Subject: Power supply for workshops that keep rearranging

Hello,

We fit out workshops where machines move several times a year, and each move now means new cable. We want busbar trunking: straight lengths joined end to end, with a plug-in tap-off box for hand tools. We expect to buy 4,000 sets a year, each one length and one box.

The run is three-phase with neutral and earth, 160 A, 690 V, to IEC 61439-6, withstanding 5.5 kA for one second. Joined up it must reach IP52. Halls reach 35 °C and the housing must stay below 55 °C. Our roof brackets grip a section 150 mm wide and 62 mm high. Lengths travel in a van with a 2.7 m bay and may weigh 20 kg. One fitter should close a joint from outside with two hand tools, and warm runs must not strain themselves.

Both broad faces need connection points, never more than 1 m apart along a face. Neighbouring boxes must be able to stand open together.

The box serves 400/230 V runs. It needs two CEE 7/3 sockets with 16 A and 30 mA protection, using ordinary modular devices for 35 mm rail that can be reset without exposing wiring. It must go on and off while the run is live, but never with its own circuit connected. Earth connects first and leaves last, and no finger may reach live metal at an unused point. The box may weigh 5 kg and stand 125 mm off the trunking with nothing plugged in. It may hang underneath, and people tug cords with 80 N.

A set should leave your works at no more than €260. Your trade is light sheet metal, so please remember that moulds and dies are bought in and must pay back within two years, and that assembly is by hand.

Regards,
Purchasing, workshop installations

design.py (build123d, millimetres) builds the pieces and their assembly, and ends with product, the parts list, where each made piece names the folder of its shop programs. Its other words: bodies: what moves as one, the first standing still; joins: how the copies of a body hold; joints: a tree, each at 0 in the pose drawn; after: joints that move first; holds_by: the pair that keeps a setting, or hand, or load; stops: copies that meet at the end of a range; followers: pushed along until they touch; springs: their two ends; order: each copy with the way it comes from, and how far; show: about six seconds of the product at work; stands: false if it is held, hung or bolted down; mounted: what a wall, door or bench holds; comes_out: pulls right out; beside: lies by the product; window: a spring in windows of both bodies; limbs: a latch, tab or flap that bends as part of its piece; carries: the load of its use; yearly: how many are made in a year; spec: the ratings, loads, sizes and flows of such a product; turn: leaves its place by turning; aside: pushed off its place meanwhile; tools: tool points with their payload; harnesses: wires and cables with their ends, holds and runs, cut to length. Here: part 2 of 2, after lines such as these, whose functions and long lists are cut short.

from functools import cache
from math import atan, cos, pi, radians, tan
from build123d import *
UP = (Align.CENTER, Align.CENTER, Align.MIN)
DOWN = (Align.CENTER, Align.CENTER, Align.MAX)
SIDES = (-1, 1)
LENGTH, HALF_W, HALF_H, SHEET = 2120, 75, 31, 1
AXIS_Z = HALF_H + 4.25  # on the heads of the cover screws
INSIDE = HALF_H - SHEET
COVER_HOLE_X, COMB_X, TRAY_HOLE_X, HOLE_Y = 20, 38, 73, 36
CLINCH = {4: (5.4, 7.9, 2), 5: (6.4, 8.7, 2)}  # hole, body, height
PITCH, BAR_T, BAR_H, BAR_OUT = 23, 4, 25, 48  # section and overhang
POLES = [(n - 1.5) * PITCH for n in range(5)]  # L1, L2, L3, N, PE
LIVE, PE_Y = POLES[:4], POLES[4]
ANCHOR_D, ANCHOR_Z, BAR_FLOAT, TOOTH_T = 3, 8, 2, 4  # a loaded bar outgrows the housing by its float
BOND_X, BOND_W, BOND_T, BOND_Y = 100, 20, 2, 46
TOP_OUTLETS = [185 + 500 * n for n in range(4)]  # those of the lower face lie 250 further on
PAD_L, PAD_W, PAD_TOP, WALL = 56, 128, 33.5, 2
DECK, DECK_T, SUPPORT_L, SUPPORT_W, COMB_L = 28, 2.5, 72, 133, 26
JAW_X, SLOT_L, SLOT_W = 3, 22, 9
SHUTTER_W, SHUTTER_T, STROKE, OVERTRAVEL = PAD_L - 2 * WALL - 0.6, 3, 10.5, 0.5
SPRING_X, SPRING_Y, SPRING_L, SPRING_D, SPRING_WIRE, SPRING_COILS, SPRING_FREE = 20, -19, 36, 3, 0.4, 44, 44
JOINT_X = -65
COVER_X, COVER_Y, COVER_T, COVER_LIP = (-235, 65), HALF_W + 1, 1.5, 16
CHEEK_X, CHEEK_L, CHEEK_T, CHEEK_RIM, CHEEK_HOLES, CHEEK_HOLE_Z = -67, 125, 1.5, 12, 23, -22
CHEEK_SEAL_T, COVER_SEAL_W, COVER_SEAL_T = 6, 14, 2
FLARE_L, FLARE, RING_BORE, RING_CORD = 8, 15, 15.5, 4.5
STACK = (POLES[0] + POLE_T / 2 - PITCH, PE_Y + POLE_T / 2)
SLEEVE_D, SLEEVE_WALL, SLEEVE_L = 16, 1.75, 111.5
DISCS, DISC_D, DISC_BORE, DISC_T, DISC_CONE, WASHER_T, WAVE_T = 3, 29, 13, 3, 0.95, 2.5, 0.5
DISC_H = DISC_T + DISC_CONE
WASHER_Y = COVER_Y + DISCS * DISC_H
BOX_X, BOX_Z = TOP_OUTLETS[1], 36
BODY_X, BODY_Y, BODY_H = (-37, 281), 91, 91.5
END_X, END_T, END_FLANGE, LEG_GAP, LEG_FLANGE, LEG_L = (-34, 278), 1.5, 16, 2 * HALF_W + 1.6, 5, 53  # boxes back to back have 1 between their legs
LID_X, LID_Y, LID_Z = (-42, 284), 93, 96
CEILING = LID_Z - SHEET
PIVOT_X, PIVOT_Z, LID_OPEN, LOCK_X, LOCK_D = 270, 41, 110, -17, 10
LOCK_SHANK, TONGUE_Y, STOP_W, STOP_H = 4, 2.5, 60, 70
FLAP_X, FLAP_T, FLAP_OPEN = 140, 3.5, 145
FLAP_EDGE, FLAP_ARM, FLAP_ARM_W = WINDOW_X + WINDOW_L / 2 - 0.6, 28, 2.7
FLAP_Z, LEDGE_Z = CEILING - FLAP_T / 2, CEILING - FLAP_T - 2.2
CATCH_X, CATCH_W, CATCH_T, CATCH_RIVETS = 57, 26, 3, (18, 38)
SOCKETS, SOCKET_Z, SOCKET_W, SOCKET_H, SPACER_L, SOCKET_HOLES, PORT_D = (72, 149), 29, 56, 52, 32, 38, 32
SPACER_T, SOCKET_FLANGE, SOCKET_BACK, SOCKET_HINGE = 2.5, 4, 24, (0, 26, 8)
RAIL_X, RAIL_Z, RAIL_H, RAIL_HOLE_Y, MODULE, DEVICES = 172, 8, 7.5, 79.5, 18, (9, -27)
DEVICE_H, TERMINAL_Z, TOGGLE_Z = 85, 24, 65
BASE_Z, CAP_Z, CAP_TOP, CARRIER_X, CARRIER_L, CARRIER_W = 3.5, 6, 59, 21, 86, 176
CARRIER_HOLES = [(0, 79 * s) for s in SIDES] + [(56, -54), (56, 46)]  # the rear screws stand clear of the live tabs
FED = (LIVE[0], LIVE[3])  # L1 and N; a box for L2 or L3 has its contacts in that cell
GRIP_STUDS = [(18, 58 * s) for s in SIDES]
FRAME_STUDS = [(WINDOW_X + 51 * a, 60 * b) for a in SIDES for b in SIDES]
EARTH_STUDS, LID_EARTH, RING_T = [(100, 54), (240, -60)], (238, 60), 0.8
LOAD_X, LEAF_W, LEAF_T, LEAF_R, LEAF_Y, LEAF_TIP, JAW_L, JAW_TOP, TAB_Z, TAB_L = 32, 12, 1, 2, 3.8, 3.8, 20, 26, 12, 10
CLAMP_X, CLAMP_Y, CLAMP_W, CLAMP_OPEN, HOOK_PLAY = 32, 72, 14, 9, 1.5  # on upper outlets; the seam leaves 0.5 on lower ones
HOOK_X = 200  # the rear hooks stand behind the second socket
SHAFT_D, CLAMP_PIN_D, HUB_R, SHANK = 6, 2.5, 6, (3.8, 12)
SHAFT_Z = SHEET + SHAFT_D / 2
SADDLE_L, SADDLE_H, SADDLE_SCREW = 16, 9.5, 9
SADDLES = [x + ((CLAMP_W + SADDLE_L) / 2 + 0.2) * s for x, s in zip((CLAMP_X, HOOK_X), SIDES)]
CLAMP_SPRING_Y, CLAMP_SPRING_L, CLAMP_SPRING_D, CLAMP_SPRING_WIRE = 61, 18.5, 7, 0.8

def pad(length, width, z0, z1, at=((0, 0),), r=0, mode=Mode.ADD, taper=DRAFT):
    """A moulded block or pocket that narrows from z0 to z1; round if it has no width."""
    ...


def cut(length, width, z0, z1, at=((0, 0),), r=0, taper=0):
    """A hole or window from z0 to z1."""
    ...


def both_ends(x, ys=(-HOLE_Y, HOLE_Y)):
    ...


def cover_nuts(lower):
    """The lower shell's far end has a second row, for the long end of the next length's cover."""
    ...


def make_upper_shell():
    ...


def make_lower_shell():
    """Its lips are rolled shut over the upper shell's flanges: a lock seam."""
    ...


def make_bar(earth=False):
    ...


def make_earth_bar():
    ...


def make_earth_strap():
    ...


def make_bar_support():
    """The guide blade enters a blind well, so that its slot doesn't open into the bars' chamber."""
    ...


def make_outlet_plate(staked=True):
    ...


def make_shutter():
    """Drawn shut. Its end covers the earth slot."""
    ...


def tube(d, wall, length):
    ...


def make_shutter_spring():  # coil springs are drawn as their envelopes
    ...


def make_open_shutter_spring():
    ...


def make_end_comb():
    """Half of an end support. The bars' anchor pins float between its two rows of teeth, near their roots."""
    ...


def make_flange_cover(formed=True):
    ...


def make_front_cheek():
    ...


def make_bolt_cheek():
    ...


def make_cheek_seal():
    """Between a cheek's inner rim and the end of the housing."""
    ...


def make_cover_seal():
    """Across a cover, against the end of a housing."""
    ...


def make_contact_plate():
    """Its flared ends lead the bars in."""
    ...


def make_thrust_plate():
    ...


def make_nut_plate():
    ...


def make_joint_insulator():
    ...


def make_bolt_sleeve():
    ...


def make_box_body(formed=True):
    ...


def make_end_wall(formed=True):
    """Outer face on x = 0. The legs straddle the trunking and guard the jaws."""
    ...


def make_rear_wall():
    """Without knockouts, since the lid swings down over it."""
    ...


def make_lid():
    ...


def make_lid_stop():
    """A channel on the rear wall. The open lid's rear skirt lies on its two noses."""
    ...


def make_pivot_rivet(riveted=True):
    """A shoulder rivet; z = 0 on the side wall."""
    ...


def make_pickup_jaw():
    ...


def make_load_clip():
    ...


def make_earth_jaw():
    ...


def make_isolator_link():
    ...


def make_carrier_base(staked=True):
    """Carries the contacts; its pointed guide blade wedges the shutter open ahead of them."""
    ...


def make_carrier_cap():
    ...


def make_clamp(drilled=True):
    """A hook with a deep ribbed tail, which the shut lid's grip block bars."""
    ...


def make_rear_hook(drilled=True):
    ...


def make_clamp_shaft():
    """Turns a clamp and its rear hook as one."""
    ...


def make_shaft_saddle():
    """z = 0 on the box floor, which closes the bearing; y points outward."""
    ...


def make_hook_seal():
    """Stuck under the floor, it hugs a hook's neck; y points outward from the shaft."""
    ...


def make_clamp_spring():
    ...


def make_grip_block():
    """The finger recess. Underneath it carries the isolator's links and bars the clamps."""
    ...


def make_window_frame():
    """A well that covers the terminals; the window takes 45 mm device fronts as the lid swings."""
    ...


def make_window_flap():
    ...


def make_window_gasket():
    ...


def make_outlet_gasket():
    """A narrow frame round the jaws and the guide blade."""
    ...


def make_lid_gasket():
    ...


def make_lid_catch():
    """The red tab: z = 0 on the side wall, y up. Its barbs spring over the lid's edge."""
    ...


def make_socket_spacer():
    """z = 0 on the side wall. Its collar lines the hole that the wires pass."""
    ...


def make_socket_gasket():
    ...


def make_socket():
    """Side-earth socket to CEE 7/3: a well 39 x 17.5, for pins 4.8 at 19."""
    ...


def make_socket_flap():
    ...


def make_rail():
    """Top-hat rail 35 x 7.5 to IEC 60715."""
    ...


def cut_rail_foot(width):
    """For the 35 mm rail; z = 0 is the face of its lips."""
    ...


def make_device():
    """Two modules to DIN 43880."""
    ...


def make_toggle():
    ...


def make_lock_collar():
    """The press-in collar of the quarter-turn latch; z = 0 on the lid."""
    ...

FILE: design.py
def make_lock_stud():
    """Its ramped tongue passes the keyhole and, turned across it, draws the lid onto its gasket."""
    grip = LID_Z - BODY_H + END_T
    with BuildPart() as part:
        pad(LOCK_D, 0, 0.6, 3, taper=20)
        cut(1.4, LOCK_D, 1.6, 3)
        pad(LOCK_SHANK, 2 * TONGUE_Y + LOCK_SHANK, -grip, -grip - 3.5, [(0, TONGUE_Y)], r=1, taper=0)
        with BuildSketch(Plane.XZ):
            with Locations(*[(LOCK_SHANK / 2 * s, -grip) for s in SIDES]):
                RegularPolygon(1.7, 4)
        extrude(amount=LOCK_D, both=True, mode=Mode.SUBTRACT)
        pad(LOCK_SHANK, 0, 0.6, -grip - 3.5, taper=0)
    return part.part


def make_end_stop():
    with BuildPart() as part:
        pad(44, 6, -5.5, 28, taper=0)
        cut_rail_foot(6)
    return part.part


@cache
def make_screw(d, length, head_d, head_h, key=0, point=0):
    """Pan head with a cross recess, or button head for a key; a tapping screw has a point."""
    with BuildPart() as part:
        Cylinder(head_d / 2, head_h, align=UP)
        fillet(part.edges().group_by(Axis.Z)[-1], head_h * (0.85 if key else 0.55))
        Cylinder(d / 2, length, align=DOWN)
        chamfer(part.edges().group_by(Axis.Z)[0], point or 0.12 * d)
        with BuildSketch(Plane.XY.offset(head_h)):
            if key:
                RegularPolygon(key / 2, 6, major_radius=False)
            else:
                Rectangle(d, d / 4)
                Rectangle(d / 4, d)
        extrude(amount=-0.6 * head_h, mode=Mode.SUBTRACT)
    return part.part


def make_hexagon(d, flats, height, length=0):
    """A nut or, with a length, a bolt."""
    with BuildPart() as part:
        with BuildSketch():
            RegularPolygon(flats / 2, 6, major_radius=False)
        extrude(amount=height)
        Cylinder(d / 2, length, align=DOWN) if length else Hole(d / 2)
    return part.part


@cache
def make_clinch_nut(d):
    shank, body, height = CLINCH[d]
    with BuildPart() as part:
        Cylinder(body / 2, height, align=UP)
        Cylinder(shank / 2, 0.9, align=DOWN)
        Hole(d / 2)
    return part.part


def make_washer(bore, d, t=WAVE_T):
    return tube(d, (d - bore) / 2, t)


def make_pin(d, length):
    with BuildPart() as part:
        Cylinder(d / 2, length, align=UP)
    return part.part


def make_rivet(d, grip):
    with BuildPart() as part:
        with Locations((0, 0, 0), Pos(0, 0, -grip) * Rot(180, 0, 0)):
            Cone(0.875 * d, 0.3 * d, 0.6 * d, align=UP)
        Cylinder(d / 2, grip, align=DOWN)
    return part.part


def make_disc_spring():
    """Conical washer to DIN 6796, unloaded: the bolt stays slack until the next length's bars are in, then takes 25 Nm."""
    with BuildPart() as part:
        with BuildSketch(Plane.XZ):
            with Locations((0, -DISC_H / 2)):
                Polygon((DISC_D / 2, 0), (DISC_D / 2, DISC_T), (DISC_BORE / 2, DISC_H), (DISC_BORE / 2, DISC_CONE), align=None)
        revolve(axis=Axis.Z)
    return part.part


def make_spreader_ring():
    """Stretched over the sleeve, it holds a pair of slack contact plates apart."""
    with BuildPart() as part:
        Torus((RING_BORE + RING_CORD) / 2, RING_CORD / 2)
    return part.part


# ---------------------------------------------------------------- assembly

TRUNK = Pos(0, 0, AXIS_Z)
UNDER = Pos(LENGTH, 0, AXIS_Z) * Rot(0, 180, 0)
JOINT = Pos(JOINT_X, 0, AXIS_Z)
BOX = Pos(BOX_X, 0, AXIS_Z + BOX_Z)
FRONT, BACK, OVER = Rot(90, 0, 0), Rot(0, 0, 180) * Rot(90, 0, 0), Rot(180, 0, 0)  # z toward -y, +y, -z
OUTLETS = [face * Pos(x, 0, 0) for face in (TRUNK, UNDER) for x in TOP_OUTLETS]
USED = 2  # the outlet under the box
SOCKET_SEATS = [BOX * Pos(x, -BODY_Y, SOCKET_Z) * FRONT for x in SOCKETS]
DEVICE_SEATS = [BOX * Pos(RAIL_X, y, RAIL_Z + RAIL_H) for y in DEVICES]
HOOK_SEATS, SADDLE_SEATS = ([BOX * Pos(x, CLAMP_Y * s, 0) * Rot(0, 0, 90 - 90 * s) for x in places for s in SIDES] for places in ((CLAMP_X, HOOK_X), SADDLES))
ON_SHAFT = Pos(0, 0, SHAFT_Z) * Rot(0, 0, 90) * FRONT
# The cover that shuts the top of the joint comes loose, with its screws, until the next length is in. It lies behind the box
LOOSE = Pos(1135, 190, COVER_LIP - HALF_H) * OVER

if __name__ == "__main__":
    bar, support, plate, shutter, spring, comb = make_bar(), make_bar_support(), make_outlet_plate(), make_shutter(), make_shutter_spring(), make_end_comb()
    insulator, contact_plate, jaw, clip, knife = make_joint_insulator(), make_contact_plate(), make_pickup_jaw(), make_load_clip(), make_isolator_link()
    stud, nut, cover = make_pin(4, 8), make_hexagon(4, 7, 3.2), make_flange_cover()
    cover_rows = [*[(TRUNK, x) for x in (COVER_HOLE_X, LENGTH - COVER_HOLE_X, LENGTH - TRAY_HOLE_X)],  # the far ones wait for the next length's cover
                  *[(LOOSE, x) for x in (COVER_HOLE_X, 2 * JOINT_X - COVER_HOLE_X)]]
    in_shutter = Pos(SPRING_X, SPRING_Y, DECK + SPRING_D / 2) * BACK
    corners = [seat * corner for seat in SOCKET_SEATS for corner in GridLocations(SOCKET_HOLES, SOCKET_HOLES, 2, 2)]
    flanks = ((-1, FRONT), (1, BACK))
    bonds = [TRUNK * Pos(BOND_X, PE_Y + BAR_T / 2, 0) * BACK, TRUNK * Pos(BOND_X, BOND_Y, -HALF_H) * OVER]
    on_rings = [*[BOX * Pos(x, y, SHEET + RING_T * rings) for (x, y), rings in zip(EARTH_STUDS, (2, 1))], BOX * Pos(*LID_EARTH, CEILING - RING_T) * OVER]
    assembly = Compound(children=[
        UNDER * make_lower_shell(),  # Lower shell-1
        TRUNK * make_upper_shell(),  # Upper shell-1
        *[TRUNK * Pos(0, y, 0) * bar for y in LIVE],  # Bar
        TRUNK * Pos(0, PE_Y, 0) * make_earth_bar(),  # Earth bar-1
        *[TRUNK * Pos(COMB_X, y + 5, ANCHOR_Z * s) * FRONT * make_pin(ANCHOR_D, 10) for y in POLES for s in SIDES],  # Anchor pin
        TRUNK * Pos(BOND_X, 0, 0) * make_earth_strap(),  # Earth strap-1
        *[at * make_washer(5.3, 10) for at in bonds],  # Bond washer
        *[at * Pos(0, 0, WAVE_T) * make_screw(5, 10, 9.5, 2.75, key=3) for at in bonds],  # Bond screw
        TRUNK * Pos(BOND_X, PE_Y - BAR_T / 2 - BOND_T, 0) * FRONT * make_clinch_nut(5),  # Bond nut-1
        TRUNK * Pos(BOND_X, BOND_Y, BOND_T - INSIDE) * make_clinch_nut(5),  # Bond nut-2
        *[at * support for at in OUTLETS],  # Bar support
        *[at * plate for at in OUTLETS],  # Outlet plate
        *[at * Pos(0, -STROKE * (n == USED), 0) * shutter for n, at in enumerate(OUTLETS, 1)],  # Shutter
        *[at * in_shutter * spring for n, at in enumerate(OUTLETS, 1) if n != USED],  # Shutter spring
        OUTLETS[USED - 1] * in_shutter * make_open_shutter_spring(),  # Open shutter spring-1
        *[face * Pos(x, 0, 0) * comb for face in (TRUNK, UNDER) for x in (COMB_X, LENGTH - COMB_X)],  # End comb
        *[face * Pos(x, y, HALF_H) * make_screw(4.2, 13, 8, 3.5, point=1.6) for face in (TRUNK, UNDER) for x, y in both_ends(COMB_X)],  # Comb screw
        *[face * Pos(x, y, INSIDE) * OVER * make_clinch_nut(5) for face in (TRUNK, UNDER) for x, y in cover_nuts(face is UNDER)],  # Cover nut
        *[at * cover for at in (TRUNK, LOOSE)],  # Flange cover
        *[at * Pos(JOINT_X + (1 - JOINT_X - COVER_SEAL_W / 2) * s, 0, -HALF_H) * make_cover_seal() for at in (TRUNK, LOOSE) for s in SIDES],  # Cover seal
        *[at * Pos(x, HOLE_Y * s, -HALF_H - COVER_T) * OVER * make_screw(5, 8, 9.5, 2.75, key=3) for at, x in cover_rows for s in SIDES],  # Cover screw
        TRUNK * Pos(CHEEK_X, -COVER_Y, 0) * BACK * make_front_cheek(),  # Front cheek-1
        TRUNK * Pos(CHEEK_X, COVER_Y, 0) * FRONT * make_bolt_cheek(),  # Bolt cheek-1
        *[TRUNK * Pos(CHEEK_X + CHEEK_L / 2, (COVER_Y - CHEEK_RIM / 2) * s, 0) * Rot(0, 90, 0) * make_cheek_seal() for s in SIDES],  # Cheek seal
        *[TRUNK * Pos(CHEEK_X + CHEEK_HOLES * a, (COVER_Y + COVER_T) * s, CHEEK_HOLE_Z) * way * make_screw(4, 8, 7.6, 2.2, key=2.5)
          for s, way in flanks for a in SIDES],  # Cheek screw
        *[TRUNK * Pos(CHEEK_X + CHEEK_HOLES * a, (COVER_Y - CHEEK_T) * s, CHEEK_HOLE_Z) * way * OVER * make_clinch_nut(4) for s, way in flanks for a in SIDES],  # Cheek nut
        *[JOINT * Pos(0, y - PITCH / 2, 0) * FRONT * insulator for y in POLES],  # Joint insulator
        *[JOINT * Pos(0, y + BAR_T / 2 * s, 0) * way * contact_plate for y in POLES for s, way in flanks],  # Contact plate
        *[JOINT * Pos(0, y, 0) * FRONT * make_spreader_ring() for y in POLES],  # Spreader ring
        JOINT * Pos(0, STACK[0], 0) * FRONT * make_nut_plate(),  # Nut plate-1
        JOINT * Pos(0, STACK[1], 0) * BACK * make_thrust_plate(),  # Thrust plate-1
        JOINT * Pos(0, (sum(STACK) - SLEEVE_L) / 2, 0) * BACK * make_bolt_sleeve(),  # Bolt sleeve-1
        *[JOINT * Pos(0, COVER_Y + DISC_H * (n + 0.5), 0) * (BACK, FRONT)[n % 2] * make_disc_spring() for n in range(DISCS)],  # Disc spring
        JOINT * Pos(0, WASHER_Y, 0) * BACK * make_washer(13, 24, WASHER_T),  # Bolt washer-1
        JOINT * Pos(0, WASHER_Y + WASHER_T, 0) * BACK * make_hexagon(12, 18, 7.5, 160),  # Joint bolt-1
        BOX * make_box_body(),  # Box body-1
        BOX * Pos(END_X[0], 0, 0) * make_end_wall(),  # End wall-1
        BOX * Pos(END_X[1], 0, 0) * Rot(0, 0, 180) * make_rear_wall(),  # Rear wall-1
        BOX * make_lid_stop(),  # Lid stop-1
        BOX * make_outlet_gasket(),  # Outlet gasket-1
        BOX * make_carrier_base(),  # Carrier base-1
        BOX * make_carrier_cap(),  # Carrier cap-1
        *[BOX * Pos(x, y, 0) * OVER * make_clinch_nut(4) for x, y in CARRIER_HOLES],  # Carrier nut
        *[BOX * Pos(x, y, CAP_Z) * make_screw(4, 10, 8, 3.1) for x, y in CARRIER_HOLES],  # Carrier screw
        *[BOX * Pos(JAW_X, y, 0) * jaw for y in FED],  # Pickup jaw
        *[BOX * Pos(LOAD_X, y, 0) * clip for y in FED],  # Load clip
        BOX * Pos(JAW_X, PE_Y, 0) * make_earth_jaw(),  # Earth jaw-1
        *[at * ON_SHAFT * make_clamp() for at in HOOK_SEATS[:2]],  # Clamp
        *[at * ON_SHAFT * make_rear_hook() for at in HOOK_SEATS[2:]],  # Rear hook
        *[BOX * Pos(0, CLAMP_Y * s, SHAFT_Z) * make_clamp_shaft() for s in SIDES],  # Clamp shaft
        *[at * Pos(0, HUB_R, SHAFT_Z) * FRONT * make_pin(CLAMP_PIN_D, 2 * HUB_R) for at in HOOK_SEATS],  # Clamp pin
        *[at * make_hook_seal() for at in HOOK_SEATS],  # Hook seal
        *[at * Pos(0, 0, SHEET) * make_shaft_saddle() for at in SADDLE_SEATS],  # Shaft saddle
        *[at * Pos(0, SADDLE_SCREW, SHEET + SADDLE_H) * make_screw(4, 14, 8, 3.1) for at in SADDLE_SEATS],  # Saddle screw
        *[at * Pos(0, SADDLE_SCREW, 0) * OVER * make_clinch_nut(4) for at in SADDLE_SEATS],  # Saddle nut
        *[BOX * Pos(CLAMP_X, CLAMP_SPRING_Y * s, CAP_Z) * make_clamp_spring() for s in SIDES],  # Clamp spring
        *[BOX * Pos(RAIL_X, RAIL_HOLE_Y * s, 0) * tube(7.1, 1.55, RAIL_Z) for s in SIDES],  # Standoff
        BOX * Pos(RAIL_X, 0, RAIL_Z) * make_rail(),  # DIN rail-1
        *[BOX * Pos(RAIL_X, RAIL_HOLE_Y * s, RAIL_Z + 1) * make_screw(4, 8, 8, 3.1) for s in SIDES],  # Rail screw
        DEVICE_SEATS[0] * make_device(),  # Breaker-1
        DEVICE_SEATS[0] * Pos(0, 0, TOGGLE_Z) * Rot(0, 30, 0) * make_toggle(),  # Breaker toggle-1
        DEVICE_SEATS[1] * make_device(),  # RCD-1
        DEVICE_SEATS[1] * Pos(0, 0, TOGGLE_Z) * Rot(0, 30, 0) * make_toggle(),  # RCD toggle-1
        *[seat * Pos(0, -s * (MODULE + 3), 0) * make_end_stop() for seat, s in zip(DEVICE_SEATS, SIDES)],  # End stop
        *[seat * make_socket_gasket() for seat in SOCKET_SEATS],  # Socket gasket
        *[seat * make_socket_spacer() for seat in SOCKET_SEATS],  # Socket spacer
        *[seat * Pos(0, 0, SPACER_L) * make_socket() for seat in SOCKET_SEATS],  # Socket
        *[seat * Pos(0, 0, SPACER_L) * make_socket_flap() for seat in SOCKET_SEATS],  # Socket flap
        *[at * Pos(0, 0, SPACER_L + SOCKET_FLANGE) * make_screw(4, 40, 8, 3.1) for at in corners],  # Socket screw
        *[at * Pos(0, 0, -SHEET) * OVER * make_clinch_nut(4) for at in corners],  # Socket nut
        *[BOX * Pos(x, y, 0) * stud for x, y in EARTH_STUDS],  # Earth stud
        BOX * Pos(*LID_EARTH, LID_Z) * OVER * stud,  # Earth stud-3
        *[at * make_washer(4.3, 9) for at in on_rings],  # Earth washer
        *[at * Pos(0, 0, WAVE_T) * nut for at in on_rings],  # Earth nut
        BOX * Pos(CATCH_X, BODY_Y, 0) * BACK * make_lid_catch(),  # Lid catch-1
        *[BOX * Pos(CATCH_X, BODY_Y + 2 * CATCH_T, h) * BACK * make_rivet(3, 2 * CATCH_T + SHEET) for h in CATCH_RIVETS],  # Catch rivet
        BOX * make_lid(),  # Lid-1
        *[BOX * Pos(PIVOT_X, BODY_Y * s, PIVOT_Z) * way * make_pivot_rivet() for s, way in flanks],  # Pivot rivet
        BOX * make_lid_gasket(),  # Lid gasket-1
        BOX * Pos(LOCK_X, 0, LID_Z) * make_lock_collar(),  # Lock collar-1
        BOX * Pos(LOCK_X, 0, LID_Z) * make_lock_stud(),  # Lock stud-1
        BOX * make_grip_block(),  # Grip block-1
        *[BOX * Pos(0, y, 0) * knife for y in FED],  # Isolator link
        BOX * make_window_frame(),  # Window frame-1
        BOX * make_window_gasket(),  # Window gasket-1
        BOX * make_window_flap(),  # Window flap-1
        *[BOX * Pos(x, y, LID_Z) * OVER * stud for x, y in GRIP_STUDS + FRAME_STUDS],  # Lid stud
        *[BOX * Pos(x, y, CEILING - t) * OVER * nut for studs, t in ((GRIP_STUDS, 2.5), (FRAME_STUDS, WALL)) for x, y in studs],  # Stud nut
    ])


# ---------------------------------------------------------------- product

def copies(piece, count, first=1):
    return [f"{piece}-{n}" for n in range(first, first + count)]


def box(x, y, z):
    return list((BOX * Pos(x, y, z)).position)


def made(material, finish, *names):
    return {name: {"folder": name.lower().replace(" ", "_"), "material": material, "finish": finish} for name in names}


def bought(name, material, finish, grams):
    return {"bought": name, "material": material, "finish": finish, "grams": grams}


def put(names, way, travel):
    return {"put": [names] if isinstance(names, str) else names, "from": way, "travel": travel}


def hinge(name, on, at, axis, degrees, **more):
    return {"name": name, "type": "hinge", "on": on, "moves": name, "at": at, "axis": axis, "range": [0, degrees], **more}


def outlet_steps(n):
    way = PZ if n <= 4 else MZ
    return {"group": f"outlet {n}", "steps": [{"put": [f"Bar support-{n}"]}, put(f"Shutter-{n}", way, 10), put(SHUTTER_SPRINGS[n - 1], way, 10), put(f"Outlet plate-{n}", way, 10)]}


def rocker_steps(n):
    return {"group": f"rocker {n}", "steps": [{"put": [f"Clamp shaft-{n}"]}, put(f"Clamp-{n}", MX, 40), put(f"Rear hook-{n}", PX, 40),
                                              put([f"Clamp pin-{n}", f"Clamp pin-{n + 2}"], (PY, MY)[n - 1], 30)]}


def cover_steps(n):
    return {"group": f"cover {n}", "steps": [{"put": [f"Flange cover-{n}"]}, put(copies("Cover seal", 2, 2 * n - 1), (PZ, MZ)[n - 1], 20)]}


def terminal(copy, x, y, z, out, by="ferrule", **more):
    return {"on": copy, "by": by, "at": box(x, y, z), "out": out, **more}


def wire(name, net, colour, start, end, *way, **more):
    """Welded leads go on with the carrier; all else is wired in the box."""
    after = "Carrier cap-1" if start["by"] == "weld" else WIRED
    return {"name": name, "after": after, "ends": {"a": start, "b": end if after == WIRED else {**end, "after": WIRED}}, "runs": [{"via": ["a", *way, "b"], **more}],
            "wires": [[net, "a.1", "b.1", f"2.5 mm2 {colour}", *[16] * (net != "PE")]]}


def device_end(n, side, pole):
    return terminal(("Breaker-1", "RCD-1")[n], RAIL_X + side * (DEVICE_H / 2 - 8), DEVICES[n] + pole * MODULE / 2, RAIL_Z + RAIL_H + TERMINAL_Z, [side, 0, 0])


def socket_end(n, side, row):
    return terminal(f"Socket-{n + 1}", SOCKETS[n] + 4.5 * side, SOCKET_BACK - BODY_Y - SPACER_L, SOCKET_Z + 8 * row, PY)


def tab_end(copy, x, y):
    return terminal(copy, x + JAW_L / 2 + TAB_L, y - LEAF_Y, TAB_Z, PX, "weld")


PX, MX, PY, MY, PZ, MZ = [1, 0, 0], [-1, 0, 0], [0, 1, 0], [0, -1, 0], [0, 0, 1], [0, 0, -1]
PAINT, LIGHT = "#dcdddb paint", "#dcdddb plastic"
SHUTTER_SPRINGS = copies("Shutter spring", 7)
SHUTTER_SPRINGS.insert(USED - 1, "Open shutter spring-1")
SHUT = [STROKE * (n == USED) for n in range(1, 9)]  # where each shutter is shut
CATCH_OPEN, BARB_OPEN = 5, 4
HOOKS = copies("Clamp", 2) + copies("Rear hook", 2)
WIRED = "Socket spacer-2"
LID_FREE = {"lock": 90, "lid catch": CATCH_OPEN}
BOX_FREE = {**LID_FREE, "lid": LID_OPEN, "clamp 1": CLAMP_OPEN, "clamp 2": CLAMP_OPEN}
RCD = "residual-current device 2-pole 25 A 30 mA 230 V"
BREAKER = "circuit breaker 2-pole B16 230 V 10 kA"
LOCK = "miniature quarter-turn latch, slotted, knurled press-in collar 10, grip 6"
SOCKET = "panel socket CEE 7/3 16 A 250 V IP54 with sprung flap"

product = {
    "name": "Busbar trunking with tap-off box",
    "yearly": 4000,
    "pieces": {
        **made("galvanised steel DX51D", PAINT, "Upper shell", "Lower shell", "Flange cover"),
        **made("galvanised steel DX51D", "#eeeeec paint", "Lid"),
        **made("galvanised steel DX51D", "zinc steel", "Box body", "End wall", "Rear wall", "Lid stop", "Front cheek", "Bolt cheek"),
        **made("structural steel S355", "zinc steel", "Nut plate", "Thrust plate"),
        **made("mild steel S235", "zinc steel", "Clamp shaft"),
        **made("cold-heading steel C10C", "zinc steel", "Pivot rivet"),
        **made("aluminium 6101-T6", "tin", "Bar", "Earth bar"),  # the stock comes nickelled and tinned; the sawn ends are bare
        **made("copper ETP", "#f0d2c0 silver", "Contact plate"),
        **made("copper ETP", "tin", "Earth strap"),
        **made("copper ETP", "silver", "Isolator link"),
        **made("phosphor bronze", "silver", "Pickup jaw", "Load clip", "Earth jaw"),
        **made("stainless steel 304", "stainless steel", "Shutter spring", "Open shutter spring", "Clamp spring"),
        **made("BMC", "#c4b5a2 plastic", "Joint insulator"),
        **made("filament-wound GRP", "#c4b5a2 plastic", "Bolt sleeve"),
        **made("PBT-GF30 V0", "dark grey plastic", "Bar support", "End comb", "Carrier base", "Carrier cap"),
        **made("PBT-GF30 V0", "#8c8c8a plastic", "Shutter", "Grip block"),
        **made("PC V0", LIGHT, "Outlet plate", "Socket spacer"),
        **made("PC V0", "#b4b4b4 plastic", "Window frame"),
        **made("PC V0", "clear", "Window flap"),
        **made("PA6-GF30 V0", "black plastic", "Clamp", "Rear hook", "Shaft saddle"),
        **made("PA6", "#c0281e plastic", "Lid catch"),
        **made("foam", "black rubber", "Lid gasket", "Window gasket", "Outlet gasket", "Hook seal", "Cheek seal", "Cover seal"),
        **made("rubber EPDM", "black rubber", "Socket gasket"),
        "RCD": bought(RCD, "PA6-GF30 V0", LIGHT, 190), "RCD toggle": bought(RCD, "PA6", "dark grey plastic", 2),
        "Breaker": bought(BREAKER, "PA6-GF30 V0", LIGHT, 210), "Breaker toggle": bought(BREAKER, "PA6", "dark grey plastic", 2),
        "Socket": bought(SOCKET, "PA6 V0", "#c9bda6 plastic", 45), "Socket flap": bought(SOCKET, "PA6 V0", "#d6d2c6 plastic", 12),
        "Lock collar": bought(LOCK, "mild steel", "zinc steel", 2), "Lock stud": bought(LOCK, "mild steel", "zinc steel", 3),
        "DIN rail": bought("top-hat rail 35 x 7.5 x 172, slotted", "galvanised steel DX51D", "zinc steel", 58),
        "End stop": bought("clip-on end stop for 35 mm rail", "PA6 V0", "grey plastic", 6),
        "Anchor pin": bought("slotted spring pin ISO 8752 3 x 10", "spring steel", "blackened steel", 0.4),
        "Clamp pin": bought("slotted spring pin ISO 8752 2.5 x 12", "spring steel", "blackened steel", 0.3),
        "Disc spring": bought("conical spring washer DIN 6796, 29 x 13 x 3", "spring steel", "phosphated, dark grey", 12),
        "Spreader ring": {"bought": "ORING 15.5x4.5", "material": "silicone"},
        "Lid stud": {"bought": "STUD M4x8", "finish": "#eeeeec paint"},
        **{name: {"bought": size} for name, size in {
            "Joint bolt": "ISO4017 M12x160", "Bond screw": "ISO7380 M5x10", "Cover screw": "ISO7380 M5x8", "Cheek screw": "ISO7380 M4x8",
            "Cheek nut": "CLINCH M4", "Bolt washer": "ISO7089 M12", "Bond washer": "DIN137 M5", "Earth washer": "DIN137 M4",
            "Comb screw": "TAPPING 4.2x13", "Cover nut": "CLINCH M5", "Bond nut": "CLINCH M5",
            "Carrier nut": "CLINCH M4", "Carrier screw": "ISO7045 M4x10", "Standoff": "STANDOFF M4x8", "Rail screw": "ISO7045 M4x8",
            "Socket screw": "ISO7045 M4x40", "Socket nut": "CLINCH M4", "Earth stud": "STUD M4x8", "Earth nut": "ISO4032 M4",
            "Saddle screw": "ISO7045 M4x14", "Saddle nut": "CLINCH M4", "Stud nut": "ISO4032 M4", "Catch rivet": "RIVET 3x7"}.items()},
    },
    "bodies": {
        "trunking": ["Lower shell-1"],
        "box": ["Box body-1", "End wall-1", "Rear wall-1", "Lid stop-1", "Outlet gasket-1", "Carrier base-1", "Carrier cap-1", "Earth jaw-1", "DIN rail-1", "RCD-1", "Breaker-1", "Lid catch-1",
                *[c for piece in ("Pickup jaw", "Load clip", "Clamp spring", "Standoff", "Rail screw", "End stop", "Socket spacer", "Socket", "Earth stud",
                                  "Socket gasket", "Earth washer", "Earth nut", "Catch rivet", "Pivot rivet") for c in copies(piece, 2)],
                *[c for piece in ("Carrier nut", "Carrier screw", "Hook seal", "Shaft saddle", "Saddle screw", "Saddle nut") for c in copies(piece, 4)],
                *copies("Socket screw", 8), *copies("Socket nut", 8)],
        "lid": ["Lid-1", "Lock collar-1", "Lid gasket-1", "Grip block-1", "Window frame-1", "Window gasket-1", "Earth stud-3", "Earth washer-3", "Earth nut-3",
                *copies("Isolator link", 2), *copies("Lid stud", 6), *copies("Stud nut", 6)],
        "lock": ["Lock stud-1"], "window": ["Window flap-1"], "RCD switch": ["RCD toggle-1"], "breaker switch": ["Breaker toggle-1"],
        **{f"clamp {n}": [f"Clamp-{n}", f"Rear hook-{n}", f"Clamp shaft-{n}", f"Clamp pin-{n}", f"Clamp pin-{n + 2}"] for n in (1, 2)},
        **{f"{piece.lower()} {n}": [f"{piece}-{n}"] for piece, count in (("Socket flap", 2), ("Shutter", 8)) for n in range(1, count + 1)},
    },
    "joins": [
        ["Lower shell-1", "Upper shell-1", "crimp"],  # two rolled lock seams, bare inside so that they carry earth
        *[[pin, bar, "press"] for n, bar in enumerate([*copies("Bar", 4), "Earth bar-1"]) for pin in copies("Anchor pin", 2, 2 * n + 1)],
        *[[f"Clamp pin-{n + 1}", c, "press"] for n, catch in enumerate(HOOKS) for c in (catch, f"Clamp shaft-{n % 2 + 1}")],
        # Nuts, studs and standoffs are self-clinching: the sheet flows into their undercuts, which aren't drawn
        *[[c, "Earth strap-1", "press"] for c in copies("Bond nut", 2)],
        *[[c, "Upper shell-1", "press"] for c in copies("Cover nut", 4)],
        *[[c, "Lower shell-1", "press"] for c in copies("Cover nut", 6, 5)],
        *[[c, f"{side} cheek-1", "press"] for side, first in (("Front", 1), ("Bolt", 3)) for c in copies("Cheek nut", 2, first)],
        *[[c, "Box body-1", "weld"] for c in ("End wall-1", "Rear wall-1")], ["Lid stop-1", "Rear wall-1", "weld"],  # spot welds; the sealer in the corners is left out
        *[[c, "Box body-1", "press"] for c in copies("Carrier nut", 4) + copies("Saddle nut", 4) + copies("Socket nut", 8) + copies("Standoff", 2) + copies("Earth stud", 2)],
        *[[c, "Lid-1", "press"] for c in [*copies("Lid stud", 6), "Earth stud-3"]],
        ["Lock collar-1", "Lid-1", "press"],
        *[[c, "Rear wall-1", "stake"] for c in copies("Pivot rivet", 2)],
        *[["Grip block-1", c, "overmould"] for c in copies("Isolator link", 2)],
        *[[c, "DIN rail-1", "clamp"] for c in copies("End stop", 2)],
        ["Lid gasket-1", "Lid-1", "glue"], ["Window gasket-1", "Window frame-1", "glue"], ["Outlet gasket-1", "Box body-1", "glue"],
        *[[c, "Lid-1", "glue"] for c in ("Grip block-1", "Window frame-1")],  # bedded in sealant, and held by their studs
        *[[c, "Box body-1", "glue"] for c in copies("Hook seal", 4)],
        ["Cheek seal-1", "Front cheek-1", "glue"], ["Cheek seal-2", "Bolt cheek-1", "glue"],
        *[[c, f"Flange cover-{n}", "glue"] for n in (1, 2) for c in copies("Cover seal", 2, 2 * n - 1)],
        *[[c, "Bolt sleeve-1", "press"] for c in copies("Spreader ring", 5)],
    ],
    "limbs": [
        {"name": "lid catch", "of": "Lid catch-1", "box": [[-CATCH_W, CATCH_RIVETS[1] + 5, -2], [CATCH_W, LID_Z + 11, 6]],
         "at": box(CATCH_X, BODY_Y + 1.5 * CATCH_T, CATCH_RIVETS[1] + 5), "axis": MX, "range": [0, CATCH_OPEN]},
        {"name": "window catch", "of": "Window flap-1", "box": [[FLAP_EDGE - FLAP_ARM_W - 0.8, 2 - FLAP_ARM, LEDGE_Z], [FLAP_EDGE + 2, 7, LID_Z + 7]],
         "at": box(FLAP_EDGE - FLAP_ARM_W / 2, 2 - FLAP_ARM, FLAP_Z), "axis": PZ, "range": [0, BARB_OPEN]},
    ],
    "joints": [
        {"name": "plug", "type": "slide", "on": "trunking", "moves": "box", "at": box(JAW_X, 0, 0), "axis": PZ, "range": [0, 90], "comes_out": True,
         "after": BOX_FREE, "holds_by": "hand"},  # by hand on the way; once seated, by both clamps
        hinge("lid", "box", box(PIVOT_X, 0, PIVOT_Z), PY, LID_OPEN, after=LID_FREE, holds_by="hand"),
        hinge("lock", "lid", box(LOCK_X, 0, LID_Z), PZ, 90, holds_by=["Lock stud-1", "Lock collar-1"]),
        hinge("window", "lid", box(FLAP_X, 0, FLAP_Z), MY, FLAP_OPEN, after={"window catch": BARB_OPEN}, holds_by="hand"),
        *[hinge(f"clamp {n}", "box", box(CLAMP_X, CLAMP_Y * s, SHAFT_Z), [s, 0, 0], CLAMP_OPEN, after={**LID_FREE, "lid": LID_OPEN}) for n, s in enumerate(SIDES, 1)],
        *[hinge(f"socket flap {n}", "box", list((seat * Pos(0, 0, SPACER_L) * Pos(SOCKET_HINGE)).position), MX, 110, holds_by="hand")
          for n, seat in enumerate(SOCKET_SEATS, 1)],  # opened by hand, shut by their own springs
        *[hinge(name, "box", box(RAIL_X, y, RAIL_Z + RAIL_H + TOGGLE_Z), MY, 60, holds_by=[f"{unit} toggle-1", f"{unit}-1"])
          for name, unit, y in zip(("breaker switch", "RCD switch"), ("Breaker", "RCD"), DEVICES)],
        *[{"name": f"shutter {n}", "type": "slide", "on": "trunking", "moves": f"shutter {n}", "at": list((at * Pos(0, 0, DECK)).position), "axis": PY,
           "range": [shut - STROKE - OVERTRAVEL, shut]} for n, (at, shut) in enumerate(zip(OUTLETS, SHUT), 1)],
    ],
    "stops": [
        {"joint": "plug", "at": 0, "between": ["End wall-1", "Upper shell-1"]},
        {"joint": "lid", "at": LID_OPEN, "between": ["Lid-1", "Lid stop-1"]},
        {"joint": "window", "at": FLAP_OPEN, "between": ["Window flap-1", "Lid-1"]},
        *[{"joint": f"clamp {n}", "at": end, "between": [f"Clamp-{n}", stop]} for n in (1, 2) for end, stop in ((0, "Box body-1"), (CLAMP_OPEN, "Carrier cap-1"))],
        *[{"joint": f"shutter {n}", "at": end, "between": [f"Shutter-{n}", f"Outlet plate-{n}"]} for n, shut in enumerate(SHUT, 1) for end in (shut, shut - STROKE - OVERTRAVEL)],
    ],
    "followers": [{"joint": f"shutter {USED}", "between": [f"Shutter-{USED}", "Carrier base-1"], "toward": 1}],
    "springs": [
        *[{"copy": spring, "from": ["trunking", list((at * Pos(SPRING_X, SPRING_Y, DECK + SPRING_D / 2)).position)],
           "to": [f"shutter {n}", list((at * Pos(SPRING_X, SPRING_Y + SPRING_L - shut, DECK + SPRING_D / 2)).position)]}
          for n, (spring, at, shut) in enumerate(zip(SHUTTER_SPRINGS, OUTLETS, SHUT), 1)],
        *[{"copy": f"Clamp spring-{n}", "from": ["box", box(CLAMP_X, CLAMP_SPRING_Y * s, CAP_Z)],
           "to": [f"clamp {n}", box(CLAMP_X, CLAMP_SPRING_Y * s, CAP_Z + CLAMP_SPRING_L)]} for n, s in enumerate(SIDES, 1)],
    ],
    "order": [
        {"group": "trunking", "steps": [
            {"put": ["Lower shell-1"]}, put(copies("Cover nut", 6, 5), PZ, 40),
            *[outlet_steps(n) for n in range(1, 9)],
            *[put(f"@outlet {n}", PZ, 70) for n in range(5, 9)],
            put(copies("End comb", 2, 3), PZ, 40),
            {"group": "strap", "steps": [{"put": ["Earth strap-1"]}, put("Bond nut-1", MY, 10), put("Bond nut-2", PZ, 10)]},
            *[step for n, bar in enumerate([*copies("Bar", 4), "Earth bar-1"], 1) for step in (
                {"group": f"bar {n}", "steps": [{"put": [bar]}, put(copies("Anchor pin", 2, 2 * n - 1), PY, 15), *[put("@strap", MY, 10), put("Bond washer-1", PY, 15), put("Bond screw-1", PY, 15)] * (n == 5)]},
                put(f"@bar {n}", PZ, 70))],
            put("Bond washer-2", MZ, 15), put("Bond screw-2", MZ, 15),
            *[put(f"@outlet {n}", PZ, 70) for n in range(1, 5)],
            put(copies("End comb", 2), PZ, 40),
            {"group": "upper shell", "steps": [{"put": ["Upper shell-1"]}, put(copies("Cover nut", 4), MZ, 40)]},
            put("@upper shell", PZ, 50), put(copies("Comb screw", 4), PZ, 20), put(copies("Comb screw", 4, 5), MZ, 20),
            {"group": "front cheek", "steps": [{"put": ["Front cheek-1"]}, put(copies("Cheek nut", 2), PY, 20), put("Cheek seal-1", PX, 10)]},
            {"group": "bolt cheek", "steps": [{"put": ["Bolt cheek-1"]}, put(copies("Cheek nut", 2, 3), MY, 20), put("Cheek seal-2", PX, 10)]},
            {"group": "joint", "steps": [
                {"put": ["Joint bolt-1"]},
                *[put(c, MY, 170) for c in ("Bolt washer-1", "Disc spring-3", "Disc spring-2", "Disc spring-1", "@bolt cheek", "Thrust plate-1", "Bolt sleeve-1")],
                *[put(c, MY, 170) for n in range(5, 0, -1) for c in (f"Contact plate-{2 * n}", f"Spreader ring-{n}", f"Contact plate-{2 * n - 1}", f"Joint insulator-{n}")],
                put("Nut plate-1", MY, 30)]},
            put("@joint", MX, 70), cover_steps(1), put("@cover 1", MZ, 30), put(copies("Cover screw", 6), MZ, 20),
            put("@front cheek", PZ, 70), put(copies("Cheek screw", 2), MY, 15), put(copies("Cheek screw", 2, 3), PY, 15)]},
        {"group": "carrier", "steps": [
            {"put": ["Carrier base-1"]}, put([*copies("Pickup jaw", 2), *copies("Load clip", 2), "Earth jaw-1"], PZ, 80),
            put("Carrier cap-1", PZ, 90)]},
        rocker_steps(1), rocker_steps(2),
        {"group": "rail", "steps": [{"put": ["DIN rail-1"]}, *[put(c, PY, 180) for c in ("End stop-2", ["RCD-1", "RCD toggle-1"], ["Breaker-1", "Breaker toggle-1"], "End stop-1")]]},
        {"group": "grip", "steps": [{"put": copies("Isolator link", 2)}, put("Grip block-1", PZ, 20)]},  # moulded round the links
        {"group": "lid", "steps": [
            {"put": ["Lid-1"]}, put([*copies("Lid stud", 6), "Earth stud-3"], PZ, 15), put("Window flap-1", MZ, 80), put("Window gasket-1", MZ, 80),
            put("Window frame-1", MZ, 80), put("@grip", MZ, 80), put(copies("Stud nut", 6), MZ, 80), put("Lid gasket-1", MZ, 80),
            put("Earth washer-3", MZ, 80), put("Earth nut-3", MZ, 80)]},  # these two follow the earth lead once the lid is on and open
        {"group": "box", "steps": [
            {"put": ["Box body-1"]}, put("End wall-1", MX, 40), put("Rear wall-1", PX, 40), put("Lid stop-1", PX, 20),
            put(copies("Socket nut", 8), PY, 10), put(copies("Carrier nut", 4) + copies("Saddle nut", 4) + copies("Standoff", 2) + copies("Earth stud", 2), MZ, 15),
            {"put": ["@carrier"], "path": [[0, 0, 56], [20, 0, 0], [0, 0, 100]]}, put(copies("Carrier screw", 4), PZ, 100),
            put(copies("Clamp spring", 2), PZ, 100), put("@rocker 1", PZ, 150), put("@rocker 2", PZ, 150),
            put(copies("Shaft saddle", 4), PZ, 100), put(copies("Saddle screw", 4), PZ, 100), put(copies("Hook seal", 4), MZ, 60),
            put("@rail", PZ, 100), put(copies("Rail screw", 2), PZ, 100),
            put(copies("Socket gasket", 2), MY, 20), put(copies("Socket spacer", 2), MY, 20), put(copies("Socket", 2) + copies("Socket flap", 2), MY, 40),
            {**put(copies("Socket screw", 8), MY, 60), "aside": {c: [0, -25, SOCKET_H] for c in copies("Socket flap", 2)}},  # the flaps are swung up
            put(copies("Earth washer", 2), PZ, 100), put(copies("Earth nut", 2), PZ, 100), put("Outlet gasket-1", MZ, 60),
            put("@lid", PZ, 80), put("Pivot rivet-1", MY, 15), put("Pivot rivet-2", PY, 15),
            put("Lid catch-1", PY, 20), put(copies("Catch rivet", 2), PY, 20),
            {"put": ["Lock collar-1", "Lock stud-1"], "path": [[0, 0, 4.5], [TONGUE_Y, 0, 0], [0, 0, 20]], "turn": {"at": box(LOCK_X, 0, LID_Z), "axis": PZ, "angle": 90}}]},
        {"put": ["@trunking"]}, put("@box", PZ, 90),  # lid and clamps are swung open for this
        cover_steps(2), put("@cover 2", PZ, 30), put(copies("Cover screw", 4, 7), PZ, 20),
    ],
    "harnesses": [
        wire("Line in", "L1", "brown", tab_end("Load clip-1", LOAD_X, FED[0]), device_end(0, -1, -1), 110),
        wire("Neutral in", "N", "blue", tab_end("Load clip-2", LOAD_X, FED[1]), device_end(0, -1, 1), 100),
        wire("Line link", "L1", "brown", device_end(0, 1, -1), device_end(1, 1, -1), 75, box(238, -18, 32)),
        wire("Neutral link", "N", "blue", device_end(0, 1, 1), device_end(1, 1, 1), 75, box(238, 0, 46)),
        wire("Line out", "L1", "brown", device_end(1, -1, -1), socket_end(0, -1, 1), 135, box(85, -48, 40)),
        wire("Neutral out", "N", "blue", device_end(1, -1, 1), socket_end(0, -1, 0), 150, box(105, -24, 36), box(74, -58, 29)),
        wire("Line loop", "L1", "brown", socket_end(0, 1, 1), socket_end(1, -1, 1), 175, box(110, -46, 37)),
        wire("Neutral loop", "N", "blue", socket_end(0, 1, 0), socket_end(1, -1, 0), 175, box(110, -46, 29)),
        wire("Earth loop", "PE", "green-yellow", socket_end(0, 1, -1), socket_end(1, -1, -1), 175, box(110, -46, 21)),
        wire("Earth in", "PE", "green-yellow", tab_end("Earth jaw-1", JAW_X, PE_Y), terminal("Earth stud-1", *EARTH_STUDS[0], SHEET, MX, "ring M4"), 75),
        wire("Earth out", "PE", "green-yellow", terminal("Earth stud-1", *EARTH_STUDS[0], SHEET + RING_T, MY, "ring M4"), socket_end(0, -1, -1), 190, box(88, -25, 6)),
        wire("Lid earth", "PE", "green-yellow flex", terminal("Earth stud-2", *EARTH_STUDS[1], SHEET, PY, "ring M4"),
             terminal("Earth stud-3", *LID_EARTH, CEILING, MY, "ring M4"), 270, box(238, 0, 60), cover="sleeve"),
    ],
    "show": [
        {"move": LID_FREE, "seconds": 0.5}, {"move": {"lid": LID_OPEN}, "seconds": 1}, {"move": {"clamp 1": CLAMP_OPEN, "clamp 2": CLAMP_OPEN}, "seconds": 0.3},
        {"move": {"plug": 90}, "seconds": 0.9}, {"move": {"plug": 0}, "seconds": 0.9}, {"move": {"clamp 1": 0, "clamp 2": 0}, "seconds": 0.2},
        {"move": {"lid": 0}, "seconds": 1}, {"move": {"lock": 0, "lid catch": 0}, "seconds": 0.4}, {"move": {"window catch": BARB_OPEN}, "seconds": 0.1},
        {"move": {"window": FLAP_OPEN, "socket flap 1": 100, "socket flap 2": 100}, "seconds": 0.8},
        {"move": {"breaker switch": 60}, "seconds": 0.3}, {"move": {"breaker switch": 0}, "seconds": 0.3},
    ],
    "carries": [{"on": ["Box body-1"], "newtons": 100, "way": PZ}],  # the box hangs under the run, with its cords
    "stands": False,
    "mounted": ["Lower shell-1"],  # brackets grip both shells
    "beside": ["Flange cover-2", *copies("Cover seal", 2, 3), *copies("Cover screw", 4, 7)],
    # These are the trunking's ratings. This box is for runs at 400/230 V and passes 16 A.
    # IP52 is the rating of a joined run, with both covers on each joint.
    "spec": {"volts": 690, "amps": 160, "hz": 50, "ka": 5.5, "ip": "IP52", "watts_lost": 64,
             "swap": {"pull": PZ, "grip": "Box body-1", "release": "clamp 1", "live": True, "tools": True},  # both clamps at once
             "mates": [["DIN rail-1", "DIN rail"], ["RCD-1", "DIN foot"], ["Breaker-1", "DIN foot"]]},
}
for piece in ("Lower shell", "Pivot rivet", "Outlet plate", "Carrier base"):
    product["pieces"][piece]["set"] = True
